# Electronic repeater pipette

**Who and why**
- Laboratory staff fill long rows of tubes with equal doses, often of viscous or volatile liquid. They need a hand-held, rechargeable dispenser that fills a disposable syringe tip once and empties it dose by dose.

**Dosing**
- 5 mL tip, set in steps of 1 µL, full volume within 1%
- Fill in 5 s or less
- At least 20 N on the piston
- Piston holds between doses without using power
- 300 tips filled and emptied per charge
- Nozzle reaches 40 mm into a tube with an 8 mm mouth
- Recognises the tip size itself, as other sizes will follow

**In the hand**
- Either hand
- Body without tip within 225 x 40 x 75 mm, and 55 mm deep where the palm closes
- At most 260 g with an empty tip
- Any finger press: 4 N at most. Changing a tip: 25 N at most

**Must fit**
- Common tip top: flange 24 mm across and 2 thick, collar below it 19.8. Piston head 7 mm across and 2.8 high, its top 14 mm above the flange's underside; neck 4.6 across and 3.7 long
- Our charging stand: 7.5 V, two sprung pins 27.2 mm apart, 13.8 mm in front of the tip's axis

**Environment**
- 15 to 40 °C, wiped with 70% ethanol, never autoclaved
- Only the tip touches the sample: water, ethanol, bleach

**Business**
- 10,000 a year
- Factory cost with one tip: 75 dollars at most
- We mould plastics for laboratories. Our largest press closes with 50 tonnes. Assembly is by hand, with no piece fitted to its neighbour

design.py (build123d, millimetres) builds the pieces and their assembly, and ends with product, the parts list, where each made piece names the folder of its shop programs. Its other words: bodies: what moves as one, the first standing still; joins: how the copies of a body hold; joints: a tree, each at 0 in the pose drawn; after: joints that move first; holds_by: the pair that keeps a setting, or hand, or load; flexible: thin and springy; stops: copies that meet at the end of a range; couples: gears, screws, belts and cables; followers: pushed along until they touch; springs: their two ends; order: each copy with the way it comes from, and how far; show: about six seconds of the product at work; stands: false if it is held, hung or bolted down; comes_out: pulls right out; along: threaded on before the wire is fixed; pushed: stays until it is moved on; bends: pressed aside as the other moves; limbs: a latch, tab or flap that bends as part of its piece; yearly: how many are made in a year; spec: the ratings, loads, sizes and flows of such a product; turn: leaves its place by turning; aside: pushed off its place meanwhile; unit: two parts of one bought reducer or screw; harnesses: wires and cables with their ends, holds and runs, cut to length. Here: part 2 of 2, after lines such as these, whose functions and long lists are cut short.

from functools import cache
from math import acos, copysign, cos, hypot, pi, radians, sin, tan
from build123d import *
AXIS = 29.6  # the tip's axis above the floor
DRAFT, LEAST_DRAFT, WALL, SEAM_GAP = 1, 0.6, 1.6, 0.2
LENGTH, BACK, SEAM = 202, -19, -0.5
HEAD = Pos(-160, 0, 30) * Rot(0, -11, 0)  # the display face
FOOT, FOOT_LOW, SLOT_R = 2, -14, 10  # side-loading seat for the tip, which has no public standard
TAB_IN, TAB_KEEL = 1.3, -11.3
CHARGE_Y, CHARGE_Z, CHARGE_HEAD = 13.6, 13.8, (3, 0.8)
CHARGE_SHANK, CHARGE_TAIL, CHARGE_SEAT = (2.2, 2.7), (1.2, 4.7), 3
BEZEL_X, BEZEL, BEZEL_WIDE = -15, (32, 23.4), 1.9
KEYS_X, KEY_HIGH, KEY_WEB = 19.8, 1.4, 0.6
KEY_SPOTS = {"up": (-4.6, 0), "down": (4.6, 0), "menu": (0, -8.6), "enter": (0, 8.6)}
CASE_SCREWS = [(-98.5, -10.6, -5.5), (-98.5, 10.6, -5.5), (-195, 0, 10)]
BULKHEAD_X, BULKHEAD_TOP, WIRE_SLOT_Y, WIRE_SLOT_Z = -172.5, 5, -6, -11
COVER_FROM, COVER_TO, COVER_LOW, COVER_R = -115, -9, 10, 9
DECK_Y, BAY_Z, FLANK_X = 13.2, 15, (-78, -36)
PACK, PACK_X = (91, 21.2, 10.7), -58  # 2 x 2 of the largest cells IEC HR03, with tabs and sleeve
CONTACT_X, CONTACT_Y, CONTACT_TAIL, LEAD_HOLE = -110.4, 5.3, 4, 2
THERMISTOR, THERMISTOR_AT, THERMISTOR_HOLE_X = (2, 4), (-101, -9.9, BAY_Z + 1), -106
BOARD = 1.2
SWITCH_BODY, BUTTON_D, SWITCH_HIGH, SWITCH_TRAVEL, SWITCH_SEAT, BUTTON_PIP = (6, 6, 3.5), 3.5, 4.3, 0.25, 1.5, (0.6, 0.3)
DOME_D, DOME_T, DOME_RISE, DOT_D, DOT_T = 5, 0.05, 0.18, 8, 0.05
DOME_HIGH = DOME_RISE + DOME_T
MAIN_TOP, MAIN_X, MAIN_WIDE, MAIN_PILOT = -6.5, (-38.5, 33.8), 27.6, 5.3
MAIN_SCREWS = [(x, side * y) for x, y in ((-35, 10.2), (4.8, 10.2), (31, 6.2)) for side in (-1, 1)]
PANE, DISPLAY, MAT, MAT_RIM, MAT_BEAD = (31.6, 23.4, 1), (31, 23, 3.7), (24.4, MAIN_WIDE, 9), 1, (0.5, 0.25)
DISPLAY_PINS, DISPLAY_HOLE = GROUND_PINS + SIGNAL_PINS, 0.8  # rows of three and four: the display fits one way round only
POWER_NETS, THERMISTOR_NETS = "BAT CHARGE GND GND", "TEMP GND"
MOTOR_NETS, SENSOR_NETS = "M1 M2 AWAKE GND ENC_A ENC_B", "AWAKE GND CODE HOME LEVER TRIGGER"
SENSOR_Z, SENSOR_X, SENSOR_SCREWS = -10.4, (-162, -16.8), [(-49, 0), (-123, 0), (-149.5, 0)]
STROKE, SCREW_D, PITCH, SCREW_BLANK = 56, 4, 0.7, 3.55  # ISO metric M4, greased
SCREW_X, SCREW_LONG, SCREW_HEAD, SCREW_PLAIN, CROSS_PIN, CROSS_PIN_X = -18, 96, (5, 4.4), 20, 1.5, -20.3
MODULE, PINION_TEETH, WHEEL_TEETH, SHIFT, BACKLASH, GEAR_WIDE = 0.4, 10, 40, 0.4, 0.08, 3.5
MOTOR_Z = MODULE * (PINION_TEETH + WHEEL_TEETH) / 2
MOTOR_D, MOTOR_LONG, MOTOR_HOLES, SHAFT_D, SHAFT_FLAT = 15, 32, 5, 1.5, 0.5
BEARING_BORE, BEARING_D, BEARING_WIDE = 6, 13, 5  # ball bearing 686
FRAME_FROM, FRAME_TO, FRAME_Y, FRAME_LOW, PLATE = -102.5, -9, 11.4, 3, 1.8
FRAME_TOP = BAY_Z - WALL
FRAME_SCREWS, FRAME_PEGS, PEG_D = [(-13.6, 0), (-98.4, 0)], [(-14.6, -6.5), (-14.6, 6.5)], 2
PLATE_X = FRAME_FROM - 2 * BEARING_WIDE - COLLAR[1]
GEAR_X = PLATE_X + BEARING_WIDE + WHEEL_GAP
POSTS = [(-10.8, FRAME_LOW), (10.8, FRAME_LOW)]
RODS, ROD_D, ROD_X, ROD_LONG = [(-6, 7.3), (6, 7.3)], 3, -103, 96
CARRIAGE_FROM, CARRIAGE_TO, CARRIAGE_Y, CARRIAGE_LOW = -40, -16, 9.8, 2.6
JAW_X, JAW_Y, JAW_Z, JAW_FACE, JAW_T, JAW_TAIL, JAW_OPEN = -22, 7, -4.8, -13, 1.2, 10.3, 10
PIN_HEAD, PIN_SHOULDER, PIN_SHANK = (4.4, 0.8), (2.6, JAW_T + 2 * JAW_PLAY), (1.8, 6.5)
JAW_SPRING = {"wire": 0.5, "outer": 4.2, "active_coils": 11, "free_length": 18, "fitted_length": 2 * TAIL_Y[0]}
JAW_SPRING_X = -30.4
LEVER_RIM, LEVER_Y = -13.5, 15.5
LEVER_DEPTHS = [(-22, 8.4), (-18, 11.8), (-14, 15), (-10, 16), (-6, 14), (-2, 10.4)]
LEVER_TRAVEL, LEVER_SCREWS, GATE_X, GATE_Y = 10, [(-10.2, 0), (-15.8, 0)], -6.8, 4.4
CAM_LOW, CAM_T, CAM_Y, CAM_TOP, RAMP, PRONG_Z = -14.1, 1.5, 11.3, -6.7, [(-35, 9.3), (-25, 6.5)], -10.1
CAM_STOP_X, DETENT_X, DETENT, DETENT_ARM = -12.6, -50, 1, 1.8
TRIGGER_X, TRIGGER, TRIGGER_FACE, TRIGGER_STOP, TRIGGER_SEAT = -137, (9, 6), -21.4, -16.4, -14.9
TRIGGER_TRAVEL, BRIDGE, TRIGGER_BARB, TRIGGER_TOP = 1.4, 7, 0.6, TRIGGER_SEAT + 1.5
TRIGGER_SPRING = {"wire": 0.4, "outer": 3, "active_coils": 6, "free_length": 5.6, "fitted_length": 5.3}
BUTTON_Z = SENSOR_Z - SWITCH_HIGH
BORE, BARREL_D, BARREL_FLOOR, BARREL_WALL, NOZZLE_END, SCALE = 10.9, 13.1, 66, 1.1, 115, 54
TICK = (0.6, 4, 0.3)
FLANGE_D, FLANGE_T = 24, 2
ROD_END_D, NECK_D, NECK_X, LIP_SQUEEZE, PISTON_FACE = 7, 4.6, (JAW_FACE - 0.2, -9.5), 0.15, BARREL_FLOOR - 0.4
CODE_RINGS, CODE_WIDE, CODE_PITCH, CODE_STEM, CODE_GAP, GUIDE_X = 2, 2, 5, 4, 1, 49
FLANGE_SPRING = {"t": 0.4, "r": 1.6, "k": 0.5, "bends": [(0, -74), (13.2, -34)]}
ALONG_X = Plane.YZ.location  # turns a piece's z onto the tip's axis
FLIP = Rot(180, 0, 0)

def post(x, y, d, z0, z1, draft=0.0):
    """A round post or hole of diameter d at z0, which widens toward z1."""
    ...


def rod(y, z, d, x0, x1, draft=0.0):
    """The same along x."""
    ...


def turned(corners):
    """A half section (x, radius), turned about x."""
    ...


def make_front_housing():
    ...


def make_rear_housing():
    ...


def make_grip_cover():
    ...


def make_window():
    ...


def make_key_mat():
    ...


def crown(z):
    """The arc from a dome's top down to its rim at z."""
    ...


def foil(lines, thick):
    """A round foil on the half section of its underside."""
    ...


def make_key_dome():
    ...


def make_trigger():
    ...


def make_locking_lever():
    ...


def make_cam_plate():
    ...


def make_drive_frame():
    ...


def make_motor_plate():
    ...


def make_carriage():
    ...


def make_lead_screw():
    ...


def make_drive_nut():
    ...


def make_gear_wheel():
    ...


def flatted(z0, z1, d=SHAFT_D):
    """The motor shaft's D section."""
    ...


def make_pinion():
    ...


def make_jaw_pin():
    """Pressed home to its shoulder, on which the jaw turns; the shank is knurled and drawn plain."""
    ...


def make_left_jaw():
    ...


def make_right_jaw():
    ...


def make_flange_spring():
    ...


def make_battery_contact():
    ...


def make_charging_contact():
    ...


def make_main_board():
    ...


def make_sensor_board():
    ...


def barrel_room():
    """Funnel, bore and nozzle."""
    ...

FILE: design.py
def make_tip_barrel():
    top, r, end = -FOOT - FLANGE_T, BARREL_D / 2, BARREL_FLOOR + BARREL_WALL
    with BuildPart() as barrel:
        add(turned([(top, 0), (top, FLANGE_D / 2, 0.4), (-FOOT, FLANGE_D / 2), (-FOOT, SLOT_R - 0.1), (-1.2, SLOT_R - 0.1), (1.2, 7.8, 4), (7.4, r, 10), (end, r, 0.8), (end, 2.8, 0.5),
                    (NOZZLE_END - 2.5, 1.5), (NOZZLE_END, 0.9), (NOZZLE_END, 0)]))
        add(barrel_room(), mode=Mode.SUBTRACT)
        # A tick for each millilitre, on a line
        with BuildPart(mode=Mode.SUBTRACT):
            with BuildSketch(), Locations((BARREL_FLOOR - 0.4 - SCALE / 2, -3.4)):
                Rectangle(SCALE + TICK[0], TICK[0])
                with GridLocations(SCALE / 5, 0, 6, 1):
                    Rectangle(*TICK[:2], align=(Align.CENTER, Align.MIN))
            extrude(amount=r + 1)
            add(rod(0, 0, BARREL_D - 2 * TICK[2], 0, end), mode=Mode.SUBTRACT)
    return barrel.part


def piston_cup():
    """The hollow that lets the sealing lip spring."""
    return turned([(PISTON_FACE, 1.7), (PISTON_FACE - 3, 1.9), (PISTON_FACE - 3, BORE / 2 - 1.1), (PISTON_FACE, BORE / 2 - 0.75)])


def make_tip_piston():
    r, lip, face = ROD_END_D / 2, (BORE + LIP_SQUEEZE) / 2, PISTON_FACE
    with BuildPart() as piston:
        # Head with the jaws' groove, and rings on a thin round stem that code the size
        add(turned([(CARRIAGE_TO, 0), (CARRIAGE_TO, r, 0.6), (NECK_X[0], r, 0.3), (NECK_X[0], NECK_D / 2), (NECK_X[1], NECK_D / 2), (NECK_X[1], 0)]))
        *rings, ribs = [NECK_X[1] + k * CODE_PITCH for k in range(CODE_RINGS + 1)]
        add([rod(0, 0, CODE_STEM, NECK_X[1], ribs + 2), *[rod(0, 0, ROD_END_D, x, x + CODE_WIDE) for x in rings]])
        with BuildSketch(Plane.YZ.offset(ribs)):
            Rectangle(ROD_END_D - 0.4, 1.6)
            Rectangle(1.6, ROD_END_D - 0.4)
        extrude(amount=face - 4 - ribs)
        # The guide disc keeps the head near enough to the axis for the jaws' notches
        add(turned([(GUIDE_X, 0), (GUIDE_X + 0.1, BORE / 2 - 0.15), (GUIDE_X + 1.3, BORE / 2 - 0.15), (GUIDE_X + 1.4, 0)]))
        add(turned([(face - 4.8, 0), (face - 4.5, lip - 0.5), (face - 0.6, lip), (face, lip), (face, 1.7), (face + 7, 0.7), (face + 7, 0)]))
        add(piston_cup(), mode=Mode.SUBTRACT)
    return piston.part


def tube(outer, bore, long):
    with BuildPart() as part:
        add(post(0, 0, outer, 0, long))
        Hole(bore / 2)
    return part.part


def coil(spring):
    return tube(spring["outer"], spring["outer"] - 2 * spring["wire"], spring["fitted_length"])


def make_jaw_spring():
    return coil(JAW_SPRING)


def make_trigger_spring():
    return coil(TRIGGER_SPRING)


# Bought parts
def make_motor():
    with BuildPart() as motor:
        add([post(0, 0, MOTOR_D, 0, -MOTOR_LONG), post(0, 0, 6, 0, 0.8)])
        add([post(0, 0, SHAFT_D + 0.06, 1, -8), *[post(side * MOTOR_HOLES, 0, 1.6, 0, -3) for side in (-1, 1)]], mode=Mode.SUBTRACT)
    return motor.part


def make_motor_shaft():
    shoulder = GEAR_X - PLATE_X + PLATE  # the flat's end stops the pinion
    with BuildPart() as shaft:
        add([post(0, 0, SHAFT_D, -7.9, shoulder), flatted(shoulder, 11.2)])
    return shaft.part


def make_battery_pack():
    with BuildPart() as pack:
        with BuildSketch(Plane.YZ), Locations((0, PACK[2] / 2)):
            SlotOverall(*PACK[1:])
        extrude(amount=PACK[0] / 2, both=True)
        # The terminals lie below the middle, so a pack that is put in upside down makes no contact
        split(bisect_by=Plane.YZ.offset(0.2 - PACK[0] / 2))
        with Locations(*[(-PACK[0] / 2, side * CONTACT_Y, 2.5) for side in (-1, 1)]):
            Box(0.2, 4, 3, align=(Align.MIN, Align.CENTER, Align.CENTER))
    return pack.part


def make_display():
    with BuildPart() as display:
        Box(*DISPLAY, align=(Align.CENTER, Align.CENTER, Align.MIN))
        add([post(x - BEZEL_X, y, DISPLAY_HOLE - 0.2, 0, -BOARD - 1) for x, y in DISPLAY_PINS])
    return display.part


def make_trigger_switch():
    with BuildPart() as switch:
        Box(*SWITCH_BODY, align=(Align.CENTER, Align.CENTER, Align.MIN))
        # The button's guide, the dome's room, and the sunken middle contact
        add([post(0, 0, BUTTON_D + 0.1, SWITCH_SEAT + DOME_RISE - SWITCH_TRAVEL, SWITCH_HIGH), post(0, 0, DOME_D + 0.1, SWITCH_SEAT, SWITCH_SEAT + 0.5)], mode=Mode.SUBTRACT)
    return switch.part


def make_switch_button():
    tip = SWITCH_SEAT + DOME_HIGH  # the trigger spring keeps the pip on the dome
    with BuildPart() as button:
        add([post(0, 0, BUTTON_D, tip + BUTTON_PIP[1], SWITCH_HIGH), post(0, 0, BUTTON_PIP[0], tip, SWITCH_HIGH)])
    return button.part


def make_tape_dot():
    return foil([crown(DOME_T), *Wire.make_polygon([(DOME_D / 2, DOME_T), (DOME_D / 2 + 0.3, 0), (DOT_D / 2, 0)], close=False).edges()], DOT_T)


def pan_head(d, long, head_d, head_high):  # without its recess
    with BuildPart() as screw:
        add([post(0, 0, head_d, 0, head_high), post(0, 0, d, 0, -long)])
        fillet(screw.edges().sort_by(Axis.Z)[-1], head_high / 2)
    return screw.part


def make_frame_screw():
    with BuildPart() as screw:
        add([post(0, 0, 2, -1, 0, 45), post(0, 0, 2, -1, -7)])
    return screw.part


def at(x, y, z):
    """A point of the pieces' frame in the product."""
    return [x, y, z + AXIS]


if __name__ == "__main__":
    home = Pos(0, 0, AXIS)
    head, over_trigger = home * HEAD, home * Pos(TRIGGER_X, 0, SENSOR_Z) * FLIP
    lying = lambda x, y=0, z=0: Pos(*at(x, y, z)) * ALONG_X
    screw, motor_screw, jaw_pin = pan_head(2, 6, 3.8, 1.6), pan_head(1.6, 4, 3.2, 1.3), make_jaw_pin()
    frame_screw, battery_contact, charging_contact = make_frame_screw(), make_battery_contact(), make_charging_contact()
    guide_rod, inner_ring, outer_ring = post(0, 0, ROD_D, 0, ROD_LONG), tube(8.2, BEARING_BORE, BEARING_WIDE), tube(BEARING_D, 8.4, BEARING_WIDE)
    at_neck = home * Pos(JAW_FACE, 0, 0) * Rot(0, 90, 0)
    bearings = [lying(FRAME_FROM - BEARING_WIDE), lying(PLATE_X)]
    dome, tape_dot, under_keys = make_key_dome(), make_tape_dot(), [head * Pos(KEYS_X + x, y, MAIN_TOP) for x, y in KEY_SPOTS.values()]
    assembly = Compound(children=[
        home * make_front_housing(),  # Front housing-1
        home * make_rear_housing(),  # Rear housing-1
        home * make_grip_cover(),  # Grip cover-1
        head * Pos(BEZEL_X, 0, -WALL - PANE[2]) * make_window(),  # Window-1
        head * Pos(BEZEL_X, 0, MAIN_TOP) * make_display(),  # Display-1
        head * Pos(KEYS_X, 0, MAIN_TOP) * make_key_mat(),  # Key mat-1
        head * Pos(0, 0, MAIN_TOP - BOARD) * make_main_board(),  # Main board-1
        *[place * dome for place in under_keys],  # Key dome
        *[place * tape_dot for place in under_keys],  # Tape dot
        *[head * Pos(x, y, MAIN_TOP - BOARD) * FLIP * screw for x, y in MAIN_SCREWS],  # Board screw
        home * Pos(0, 0, SENSOR_Z) * make_sensor_board(),  # Sensor board-1
        *[home * Pos(x, y, SENSOR_Z + BOARD) * screw for x, y in SENSOR_SCREWS],  # Board screw
        over_trigger * make_trigger_switch(),  # Trigger switch-1
        over_trigger * Pos(0, 0, SWITCH_SEAT) * dome,  # Switch dome-1
        over_trigger * make_switch_button(),  # Switch button-1
        home * make_trigger(),  # Trigger-1
        over_trigger * Pos(0, 0, SWITCH_HIGH) * make_trigger_spring(),  # Trigger spring-1
        home * make_locking_lever(),  # Locking lever-1
        home * make_cam_plate(),  # Cam plate-1
        *[home * Pos(x, y, CAM_LOW + CAM_T) * frame_screw for x, y in LEVER_SCREWS],  # Lever screw
        *[home * Pos(x, y, z - WALL) * FLIP * screw for x, y, z in CASE_SCREWS],  # Case screw
        home * make_drive_frame(),  # Drive frame-1
        *[home * Pos(x, y, BAY_Z) * frame_screw for x, y in FRAME_SCREWS],  # Frame screw
        home * Pos(FRAME_TO, 0, FRAME_TOP - FLANGE_SPRING["t"]) * make_flange_spring(),  # Flange spring-1
        *[lying(ROD_X, y, z) * guide_rod for y, z in RODS],  # Guide rod
        home * make_carriage(),  # Carriage-1
        lying(SCREW_X) * make_lead_screw(),  # Lead screw-1
        home * Pos(CROSS_PIN_X, 0, -3.7) * post(0, 0, CROSS_PIN, 0, 8),  # Cross pin-1
        at_neck * make_left_jaw(),  # Left jaw-1
        at_neck * make_right_jaw(),  # Right jaw-1
        *[home * Pos(JAW_X, side * JAW_Y, JAW_Z - PIN_SHOULDER[1] / 2) * jaw_pin for side in (-1, 1)],  # Jaw pin
        home * Pos(JAW_SPRING_X, JAW_SPRING["fitted_length"] / 2, JAW_Z) * Rot(90, 0, 0) * make_jaw_spring(),  # Jaw spring-1
        lying((FRAME_FROM + PLATE_X) / 2) * make_drive_nut(),  # Drive nut-1
        lying(GEAR_X) * make_gear_wheel(),  # Gear wheel-1
        *[place * inner_ring for place in bearings],  # Bearing inner ring
        *[place * outer_ring for place in bearings],  # Bearing outer ring
        lying(PLATE_X) * make_motor_plate(),  # Motor plate-1
        *[lying(PLATE_X - PLATE, y, z) * FLIP * screw for y, z in POSTS],  # Plate screw
        lying(PLATE_X - PLATE, 0, MOTOR_Z) * make_motor(),  # Motor-1
        lying(PLATE_X - PLATE, 0, MOTOR_Z) * make_motor_shaft(),  # Motor shaft-1
        *[lying(PLATE_X, side * MOTOR_HOLES, MOTOR_Z) * motor_screw for side in (-1, 1)],  # Motor screw
        lying(GEAR_X, 0, MOTOR_Z) * make_pinion(),  # Pinion-1
        home * Pos(PACK_X, 0, BAY_Z) * make_battery_pack(),  # Battery pack-1
        lying(*THERMISTOR_AT) * post(0, 0, THERMISTOR[0], 0, THERMISTOR[1]),  # Pack thermistor-1
        *[Plane(at(CONTACT_X, side * CONTACT_Y, BAY_Z), (0, 0, 1), (1, 0, 0)).location * battery_contact for side in (-1, 1)],  # Battery contact
        *[lying(-0.3, side * CHARGE_Y, CHARGE_Z) * charging_contact for side in (-1, 1)],  # Charging contact
        home * make_tip_barrel(),  # Tip barrel-1
        home * make_tip_piston(),  # Tip piston-1
    ])


def made(name, material, finish, **more):
    return {name: {"folder": name.lower().replace(" ", "_"), "material": material, "finish": finish, **more}}


def copies(name, *numbers):
    return [f"{name}-{n}" for n in numbers]


def put(names, way, travel=40):
    return {"put": [names] if isinstance(names, str) else names, "from": way, "travel": travel}


def straight_through(nets, size, amps):
    colours = ("red", "blue", "orange", "black", "yellow", "white")
    return [[net, f"board.{n}", f"unit.{n}", f"{size} {colour}", a] for n, (net, colour, a) in enumerate(zip(nets.split(), colours, amps), 1)]


TO_TIP, TO_HEAD, FRONT, REAR = [1, 0, 0], [-1, 0, 0], [0, 0, 1], [0, 0, -1]
MOTOR = "coreless DC motor 15 x 32, 4.5 V 2.5 W, 4 mNm, with 16-line encoder and leads"
SWITCH = "SMD tactile switch 6 x 6 x 4.3, 2 N, 12 V 0.05 A"
MOTOR_DEGREES = 360 * WHEEL_TEETH / PINION_TEETH / PITCH  # for 1 mm of stroke
GREY = "#c3ccd3 plastic"
BEHIND_FACE, HANDS, TIP_OUT = list(-Plane(HEAD).z_dir), (("left", -1), ("right", 1)), 41
LEVER = ["Locking lever-1", "Cam plate-1", *copies("Lever screw", 1, 2)]
LEVER_GRIP, LEVER_HEEL, KEY_TILT = at(-11, 0, LEVER_RIM - 16), at(LEVER_DEPTHS[1][0], 0, LEVER_RIM - LEVER_DEPTHS[1][1]), 4

product = {
    "name": "Electronic repeater pipette",
    "yearly": 10000,
    "stands": False,
    "pieces": {
        **made("Front housing", "PC-ABS", GREY),
        **made("Rear housing", "PC-ABS", GREY),
        **made("Grip cover", "PC-ABS", "#7f8fab plastic"),
        **made("Window", "PC", "clear"),
        **made("Key mat", "silicone", "#2b3742 rubber"),  # 70 Shore A
        **made("Key dome", "stainless spring steel 301", "nickel", flexible=True),
        **made("Trigger", "acetal (POM)", "#22242a plastic"),
        **made("Locking lever", "acetal (POM)", "#17181b plastic"),
        **made("Cam plate", "acetal (POM)", "#d8d8d4 plastic"),
        **made("Drive frame", "PBT-GF30", "black plastic"),
        **made("Motor plate", "PBT-GF30", "black plastic"),
        **made("Carriage", "acetal (POM)", "#d8d8d4 plastic"),
        **made("Gear wheel", "acetal (POM)", "white plastic"),
        **made("Pinion", "PA6", "white plastic"),
        **made("Lead screw", "stainless steel 304", "stainless steel", threads=[{"male": True, "d": SCREW_D, "pitch": PITCH, "from": [0, 0, -SCREW_PLAIN], "to": [0, 0, -SCREW_LONG]}]),
        **made("Drive nut", "brass C360", "brass", threads=[{"male": False, "d": SCREW_D, "pitch": PITCH, "from": [0, 0, -7.5], "to": [0, 0, 7.5]}]),
        **made("Left jaw", "stainless steel 304", "stainless steel"),
        **made("Right jaw", "stainless steel 304", "stainless steel"),
        **made("Jaw pin", "brass C260", "nickel"),
        **made("Jaw spring", "stainless steel 304", "stainless steel"),
        **made("Trigger spring", "stainless steel 304", "stainless steel"),
        **made("Flange spring", "stainless spring steel 301", "stainless steel", flexible=True),
        **made("Battery contact", "stainless spring steel 301", "nickel", flexible=True),
        **made("Charging contact", "brass C260", "gold"),
        **made("Main board", "FR4", "green"),
        **made("Sensor board", "FR4", "green"),
        **made("Tip barrel", "PP medical", "#e2e4ec translucent plastic"),
        **made("Tip piston", "HDPE", "white plastic"),
        "Display": {"bought": "segment LCD module 31 x 23 with rows of 3 and 4 solder pins, I2C, 3.3 V 0.001 W", "finish": "#8fa38c plastic", "material": "glass", "grams": 5},
        **{name: {"bought": SWITCH, "finish": "black plastic", "material": "PA6"} for name in ("Trigger switch", "Switch button")},
        "Switch dome": {"bought": SWITCH, "finish": "stainless steel", "material": "stainless spring steel 301", "flexible": True},  # the switch's own, as large as a key's
        "Tape dot": {"bought": "self-adhesive polyester dot 8 x 0.05", "finish": "clear", "material": "PET", "flexible": True},
        "Motor": {"bought": MOTOR, "finish": "steel", "material": "steel", "grams": 26, "threads": [{"male": False, "d": 1.6, "pitch": 0.35, "from": [side * MOTOR_HOLES, 0, 0], "to": [side * MOTOR_HOLES, 0, -3]} for side in (-1, 1)]},
        "Motor shaft": {"bought": MOTOR, "finish": "steel", "material": "steel"},
        "Battery pack": {"bought": "NiMH battery pack 4.8 V 730 mAh, 2 x 2 cells HR03, sleeved, with thermal fuse", "finish": "#2f6b3c plastic", "material": "steel", "grams": 52},
        "Pack thermistor": {"bought": "NTC thermistor 10 kOhm, epoxy bead 2 x 4, with leads", "finish": "black plastic", "material": "PBT-GF30"},
        "Bearing inner ring": {"bought": "BEARING 686"},
        "Bearing outer ring": {"bought": "BEARING 686"},
        "Guide rod": {"bought": "ground stainless shaft 3 h6 x 96", "finish": "stainless steel", "material": "stainless steel 420"},
        "Cross pin": {"bought": "slotted spring pin ISO 8752 1.5 x 8, stainless", "finish": "stainless steel", "material": "stainless spring steel 301"},
        **{name: {"bought": "countersunk thread-forming screw 2 x 7", "finish": "zinc steel", "material": "steel", "threads": [{"male": True, "d": 2, "pitch": -0.9, "from": [0, 0, -1], "to": [0, 0, -7]}]}
           for name in ("Frame screw", "Lever screw")},
        "Motor screw": {"bought": "ISO7045 M1.6x4"},
        **{name: {"bought": "TAPPING 2x6"} for name in ("Board screw", "Case screw", "Plate screw")},
    },
    "bodies": {
        "case": ["Front housing-1"],
        "rotor": ["Motor shaft-1", "Pinion-1"],
        "nut": ["Drive nut-1", "Gear wheel-1", *copies("Bearing inner ring", 1, 2)],
        "carriage": ["Carriage-1", "Lead screw-1", "Cross pin-1", *copies("Jaw pin", 1, 2), "Jaw spring-1"],
        "left jaw": ["Left jaw-1"],
        "right jaw": ["Right jaw-1"],
        "lever": LEVER,
        "trigger": ["Trigger-1"],
        "button": ["Switch button-1"],
        "barrel": ["Tip barrel-1"],
        "piston": ["Tip piston-1"],
    },
    "joins": [
        ["Window-1", "Front housing-1", "glue"],
        ["Pack thermistor-1", "Front housing-1", "glue"],
        ["Display-1", "Main board-1", "solder"],
        *[[f"Tape dot-{n}", copy, "glue"] for n in (1, 2, 3, 4) for copy in (f"Key dome-{n}", "Main board-1")],  # the dot's own acrylic adhesive
        ["Trigger switch-1", "Sensor board-1", "solder"],
        ["Grip cover-1", "Front housing-1", "snap"],
        ["Trigger-1", "Rear housing-1", "snap"],
        ["Pinion-1", "Motor shaft-1", "press"],  # the flat carries the torque
        *[["Cross pin-1", copy, "press"] for copy in ("Lead screw-1", "Carriage-1")],  # a slotted pin that springs open, drawn solid
        *[[copy, "Motor-1", "glue"] for copy in copies("Motor screw", 1, 2)],  # thread locker
        *[[copy, "Drive nut-1", "press"] for copy in ("Gear wheel-1", *copies("Bearing inner ring", 1, 2))],
        *[[copy, "Carriage-1", "press"] for copy in copies("Jaw pin", 1, 2)],
        *[[copy, "Front housing-1", "press"] for copy in copies("Battery contact", 1, 2)],  # barbed
        *[[copy, "Front housing-1", "press"] for copy in copies("Charging contact", 1, 2)],  # knurled
    ],
    "joints": [
        {"name": "motor", "type": "hinge", "on": "case", "moves": "rotor", "at": at(GEAR_X, 0, MOTOR_Z), "axis": TO_HEAD, "range": [0, STROKE * MOTOR_DEGREES]},
        {"name": "nut", "type": "hinge", "on": "case", "moves": "nut", "at": at(GEAR_X, 0, 0), "axis": TO_TIP},
        {"name": "stroke", "type": "slide", "on": "case", "moves": "carriage", "at": at(CARRIAGE_TO, 0, 0), "axis": TO_HEAD, "range": [0, STROKE]},
        {"name": "lever", "type": "slide", "on": "case", "moves": "lever", "at": at(GATE_X, 0, CAM_LOW), "axis": TO_HEAD, "range": [0, LEVER_TRAVEL], "holds_by": ["Cam plate-1", "Rear housing-1"]},
        *[{"name": f"{hand} jaw", "type": "hinge", "on": "carriage", "moves": f"{hand} jaw", "at": at(JAW_X, side * JAW_Y, 0), "axis": [0, 0, side], "range": [0, JAW_OPEN]} for hand, side in HANDS],
        {"name": "trigger", "type": "slide", "on": "case", "moves": "trigger", "at": at(TRIGGER_X, 0, BACK), "axis": FRONT, "range": [0, TRIGGER_TRAVEL]},
        {"name": "switch", "type": "slide", "on": "case", "moves": "button", "at": at(TRIGGER_X, 0, BUTTON_Z), "axis": FRONT, "range": [0, SWITCH_TRAVEL]},
        {"name": "tip", "type": "slide", "on": "case", "moves": "barrel", "at": at(-FOOT, 0, 0), "axis": REAR, "range": [0, TIP_OUT], "after": {"lever": LEVER_TRAVEL}, "comes_out": True,
         "holds_by": ["Flange spring-1", "Tip barrel-1"]},
        {"name": "piston", "type": "slide", "on": "barrel", "moves": "piston", "at": at(BARREL_FLOOR, 0, 0), "axis": TO_HEAD, "range": [PISTON_FACE - BARREL_FLOOR, STROKE], "holds_by": ["Tip piston-1", "Tip barrel-1"]},
    ],
    "stops": [
        *[{"joint": "stroke", "at": end, "between": ["Carriage-1", "Drive frame-1"]} for end in (0, STROKE)],
        {"joint": "lever", "at": 0, "between": ["Cam plate-1", "Rear housing-1"]},
        {"joint": "lever", "at": LEVER_TRAVEL, "between": ["Locking lever-1", "Rear housing-1"]},
        *[{"joint": "trigger", "at": end, "between": ["Trigger-1", "Rear housing-1"]} for end in (0, TRIGGER_TRAVEL)],
        {"joint": "tip", "at": 0, "between": ["Tip barrel-1", "Front housing-1"]},
    ],
    "couples": [
        {"follows": "nut", "drive": "motor", "ratio": PINION_TEETH / WHEEL_TEETH, "between": ["Gear wheel-1", "Pinion-1"]},
        {"follows": "stroke", "drive": "nut", "ratio": PITCH / 360, "between": ["Lead screw-1", "Drive nut-1"]},
    ],
    "limbs": [
        *[{"name": f"{hand} detent", "of": "Cam plate-1", "box": [[DETENT_X - 2, side * CAM_Y - 2, CAM_LOW - 1], [RAMP[0][0] - 0.5, side * CAM_Y + 2, CAM_LOW + 4]],
           "at": at(RAMP[0][0] - 0.5, side * (CAM_Y - DETENT_ARM / 2), CAM_LOW), "axis": [0, 0, side], "range": [0, 5]} for hand, side in HANDS],
        {"name": "enter key", "of": "Key mat-1", "box": [[-7.5, 5.5, 0.4], [7.5, 11.6, 9]], "at": at(*(HEAD * Pos(KEYS_X - 7.5, KEY_SPOTS["enter"][1], -WALL)).position), "axis": [0, 1, 0], "range": [0, KEY_TILT]},
    ],
    "followers": [
        *[{"joint": f"{hand} jaw", "between": [f"{hand.title()} jaw-1", "Cam plate-1"], "toward": -1} for hand, _ in HANDS],
        *[{"joint": f"{hand} detent", "between": [f"{hand} detent", "Rear housing-1"], "toward": -1} for hand, _ in HANDS],
        {"joint": "piston", "between": ["Tip piston-1", "Left jaw-1", "Right jaw-1", "Carriage-1"], "pushed": True},
    ],
    "bends": [["Flange spring-1", "Tip barrel-1"], ["Key dome-4", "Key mat-1"], ["Tape dot-4", "Key mat-1"], ["Switch dome-1", "Switch button-1"]],
    "springs": [
        {"copy": "Jaw spring-1", **{end: [f"{hand} jaw", at(JAW_SPRING_X, side * JAW_SPRING["fitted_length"] / 2, JAW_Z)] for end, (hand, side) in zip(("from", "to"), HANDS)}},
        {"copy": "Trigger spring-1", "from": ["button", at(TRIGGER_X, 0, BUTTON_Z)], "to": ["trigger", at(TRIGGER_X, 0, BUTTON_Z - TRIGGER_SPRING["fitted_length"])]},
    ],
    "order": [
        {"put": ["Front housing-1"]},
        # The power wires are threaded out through the contacts' holes and soldered clear of the housing; the cold contacts are then pressed home
        put(copies("Charging contact", 1, 2), TO_TIP, 10),
        put(copies("Battery contact", 1, 2), FRONT, 20),
        put("Pack thermistor-1", FRONT, 20),
        put("Window-1", BEHIND_FACE),
        put("Key mat-1", BEHIND_FACE),
        {"group": "electronics", "steps": [{"put": ["Main board-1"]}, put("Display-1", FRONT, 10), *[put(copies(name, 1, 2, 3, 4), FRONT, 10) for name in ("Key dome", "Tape dot")]]},
        put("@electronics", BEHIND_FACE),
        put(copies("Board screw", 1, 2, 3, 4, 5, 6), BEHIND_FACE),
        {"group": "clamp", "steps": [
            {"put": ["Carriage-1"]},
            put("Lead screw-1", TO_HEAD),
            put("Cross pin-1", FRONT),
            {"group": "jaws", "steps": [{"put": ["Left jaw-1"]}, put("Jaw spring-1", [0, 1, 0], 15), put("Right jaw-1", [0, 1, 0], 15)]},
            put("@jaws", REAR),
            put(copies("Jaw pin", 1, 2), REAR)]},
        {"group": "spindle", "steps": [{"put": ["Drive nut-1"]}, put("Gear wheel-1", TO_HEAD), put(["Bearing inner ring-1", "Bearing outer ring-1"], TO_TIP), put(["Bearing inner ring-2", "Bearing outer ring-2"], TO_HEAD)]},
        {"group": "motor unit", "steps": [{"put": ["Motor plate-1"]}, put(["Motor-1", "Motor shaft-1"], TO_HEAD), put(copies("Motor screw", 1, 2), TO_TIP), put("Pinion-1", TO_TIP)]},
        {"group": "drive", "steps": [
            {"put": ["Drive frame-1"]},
            {**put("@clamp", [1, 0, -0.16]), "turn": {"at": at(FRAME_FROM, 0, FRAME_TOP), "axis": [0, 1, 0], "angle": 9}},
            put(copies("Guide rod", 1, 2), TO_TIP, 100),
            put("@spindle", TO_HEAD),  # the nut is spun onto the lead screw
            put("@motor unit", TO_HEAD),
            put(copies("Plate screw", 1, 2), TO_HEAD),
            put("Flange spring-1", FRONT)]},
        put("@drive", REAR),
        put(copies("Frame screw", 1, 2), FRONT),
        {"group": "back", "steps": [
            {"put": ["Rear housing-1"]},
            put("Cam plate-1", FRONT),
            put("Locking lever-1", REAR),
            put(copies("Lever screw", 1, 2), FRONT),
            {"group": "sensors", "steps": [{"put": ["Sensor board-1"]}, put(["Trigger switch-1", "Switch dome-1", "Switch button-1"], REAR, 10)]},
            put("@sensors", FRONT),
            put(copies("Board screw", 7, 8, 9), FRONT),
            put("Trigger spring-1", REAR),
            put("Trigger-1", REAR)]},
        {"put": ["@back"], "path": [[-TAB_IN, 0, 0], [0, 0, -45]]},
        put(copies("Case screw", 1, 2, 3), REAR),
        put("Battery pack-1", FRONT),
        {**put("Grip cover-1", [1, 0, 0.3], 20), "turn": {"at": at(COVER_FROM, 0, 26), "axis": [0, -1, 0], "angle": 10}},
        {"group": "tip", "steps": [{"put": ["Tip barrel-1"]}, put("Tip piston-1", TO_HEAD, 85)]},
        {**put("@tip", REAR), "aside": {**{copy: [-LEVER_TRAVEL, 0, 0] for copy in LEVER + ["left detent", "right detent"]}, "Left jaw-1": [0, -1.6, 0], "Right jaw-1": [0, 1.6, 0]}},
    ],
    "harnesses": [
        {"name": "Power", "after": "Front housing-1",
         "ends": {"board": {"board": "Main board-1", "ref": "J1", "after": "Board screw-6"},
                  **{f"{hand} pack": {"on": f"Battery contact-{n}", "by": "solder", "at": at(CONTACT_X, side * CONTACT_Y, BAY_Z - CONTACT_TAIL + 0.8), "out": [-0.6, side * 0.8, 0]} for n, (hand, side) in enumerate(HANDS, 1)},
                  **{f"{hand} charge": {"on": f"Charging contact-{n}", "by": "solder", "at": at(-4.3, side * CHARGE_Y, CHARGE_Z - CHARGE_TAIL[0] / 2), "out": REAR} for n, (hand, side) in enumerate(HANDS, 1)}},
         "holds": {"split": {"at": at(-129, 10.5, 15), "along": [1, 0, -0.6]},
                   **{f"{hand} fork": {"at": at(-118, side * 11, 12), "along": TO_TIP} for hand, side in HANDS},
                   **{f"{hand} dab {n}": {"by": "glue", "on": "Front housing-1", "after": "Battery contact-2", "at": at(x, side * 13.4, COVER_LOW - WALL - 0.6), "along": TO_TIP} for hand, side in HANDS for n, x in enumerate((-102, -60, -18), 1)}},
         "runs": [["board", 12, "split"], ["split", 33, at(-124, 5, 20), at(-124, -5, 20), "left fork"], ["split", 14, "right fork"],
                  *[[f"{hand} fork", 9, f"{hand} pack"] for hand, _ in HANDS],
                  *[[f"{hand} fork", 20, f"{hand} dab 1", 43, f"{hand} dab 2", 43, f"{hand} dab 3", 17, f"{hand} charge"] for hand, _ in HANDS]],
         "wires": [[net, f"board.{n}", f"{end}.1", f"AWG28 {colour}", amps] for n, (net, (end, colour, amps)) in
                   enumerate(zip(POWER_NETS.split(), [("right pack", "red", 0.9), ("right charge", "orange", 0.4), ("left pack", "black", 0.9), ("left charge", "black", 0.4)]), 1)]},
        {"name": "Thermistor", "after": "Board screw-6",
         "ends": {"board": {"board": "Main board-1", "ref": "J5", "fitted_in_place": True}, "unit": {"on": "Pack thermistor-1", "by": "lead", "at": at(*THERMISTOR_AT), "out": TO_HEAD, "row": [0, 1, 0], "pitch": 0.7}},
         "holds": {"dab": {"by": "glue", "on": "Front housing-1", "at": at(-121, -13.9, 9), "along": TO_TIP}},
         "runs": [["board", 22, "dab", 27, at(-110, -11, 8), at(THERMISTOR_HOLE_X, THERMISTOR_AT[1] - 0.2, FRAME_TOP), "unit"]],
         "wires": straight_through(THERMISTOR_NETS, "AWG30", [0.001] * 2)},
        {"name": "Motor", "after": "Frame screw-2",
         "ends": {"board": {"board": "Main board-1", "ref": "J2"}, "unit": {"on": "Motor-1", "by": "lead", "at": at(PLATE_X - PLATE - MOTOR_LONG, 0, MOTOR_Z), "out": TO_HEAD, "row": [0, 1, 0], "pitch": 1}},
         "runs": [["board", 25, "unit"]],
         "wires": straight_through(MOTOR_NETS, "AWG28", [0.9, 0.9, 0.01, 0.01, 0.01, 0.01])},
        {"name": "Sensors", "after": "Board screw-9",
         "ends": {"board": {"board": "Main board-1", "ref": "J3"}, "unit": {"board": "Sensor board-1", "ref": "J1"}},
         "holds": {"slot": {"by": "glue", "on": "Rear housing-1", "at": at(BULKHEAD_X, WIRE_SLOT_Y, WIRE_SLOT_Z + 1.2), "along": TO_TIP}},
         "runs": [["board", 64, at(-184, 2, 3), at(-182, 10, -5), at(-187, 5, -12), at(-184, -6, -11), "slot", 12, "unit"]],
         "wires": straight_through(SENSOR_NETS, "AWG30", [0.02] * 6)},
    ],
    "spec": {
        "size": [LENGTH + NOZZLE_END, 36, 66], "grams": 230, "volts": 4.8, "watts": 2.5, "range_c": [15, 40],
        "wetted": ["Tip barrel-1", "Tip piston-1"], "meets": ["water", "ethanol", "bleach"],
        "work": [{"drive": "motor", "by": "motor", "out": "stroke", "travel": STROKE, "newtons": 25, "rated": 4}],
        "acts": [
            {"act": "lift", "mate": "charging stand", "grip": "Front housing-1", "at": at(-70, 0, 4), "from": 0, "to": 30, "by": ["weight"], "curve": [[0, 2.3], [30, 2.3]], "source": "worked"},
            {"act": "key press", "joint": "enter key", "from": 0, "to": KEY_TILT, "grip": "Key mat-1", "at": at(*(HEAD * Pos(KEYS_X, KEY_SPOTS["enter"][1], KEY_HIGH)).position), "hold": "Front housing-1",
             "by": ["Key dome-4"], "curve": [[0, 0], [0.4, 0.1], [3, 2.7], [3.1, 2.1], [KEY_TILT, 3.4]], "source": "worked"},
            {"act": "unlock the tip", "joint": "lever", "from": 0, "to": LEVER_TRAVEL, "grip": "Locking lever-1", "at": LEVER_GRIP, "hold": "Front housing-1",
             "by": ["Jaw spring-1", ["Cam plate-1", "Rear housing-1"]], "curve": [[0, 0], [1.1, 10], [1.3, 1.7], [1.6, 8], [8.5, 11], [8.8, 5.1], [9, -0.3], [LEVER_TRAVEL, 3.4]], "source": "worked"},
            {"act": "slide the tip in", "joint": "tip", "from": TIP_OUT, "to": 0, "grip": "Tip barrel-1", "at": at(10, 0, 0), "hold": "Front housing-1",
             "by": [["Flange spring-1", "Tip barrel-1"]], "curve": [[TIP_OUT, 0], [12.5, 0], [9.5, 19], [8.5, 11], [0, 11]], "source": "worked"},
            {"act": "lock the tip", "joint": "lever", "from": LEVER_TRAVEL, "to": 0, "grip": "Locking lever-1", "at": LEVER_HEEL, "hold": "Front housing-1",
             "by": ["Jaw spring-1", ["Cam plate-1", "Rear housing-1"]], "curve": [[LEVER_TRAVEL, 3.4], [8.9, 12.9], [8.7, 5.1], [8.4, 0.5], [1.2, 1.7], [1, -2.5], [0, 0]], "source": "worked"},
            {"act": "press the trigger to fill, dose or empty", "joint": "trigger", "from": 0, "to": TRIGGER_TRAVEL, "grip": "Trigger-1", "at": at(TRIGGER_X, 0, TRIGGER_FACE), "hold": "Front housing-1",
             "by": ["Trigger spring-1", ["Switch button-1", "Switch dome-1"]], "curve": [[0, 0.6], [0.75, 2.05], [0.8, 1.8], [TRIGGER_TRAVEL, 3.1]], "source": "worked"},
            {"act": "slide the tip out", "joint": "tip", "from": 0, "to": TIP_OUT, "grip": "Tip barrel-1", "at": at(10, 0, 0), "hold": "Front housing-1",
             "by": [["Flange spring-1", "Tip barrel-1"]], "curve": [[0, 11], [9, 11], [10, 2], [12.5, 0], [TIP_OUT, 0]], "source": "worked"},
        ],
    },
    "show": [
        {"move": {"enter key": KEY_TILT}, "seconds": 0.2},
        {"move": {"enter key": 0, "motor": SCALE * MOTOR_DEGREES}, "seconds": 1.5},
        *[step for left in (2, 1, 0) for step in ({"move": {"trigger": TRIGGER_TRAVEL, "switch": SWITCH_TRAVEL}, "seconds": 0.2},
                                                  {"move": {"trigger": 0, "switch": 0, "motor": left / 3 * SCALE * MOTOR_DEGREES}, "seconds": 0.6})],
        {"move": {"lever": LEVER_TRAVEL}, "seconds": 0.4},
        {"move": {"tip": TIP_OUT}, "seconds": 0.7},
        {"move": {"tip": 0}, "seconds": 0.7},
        {"move": {"lever": 0}, "seconds": 0.4},
    ],
}
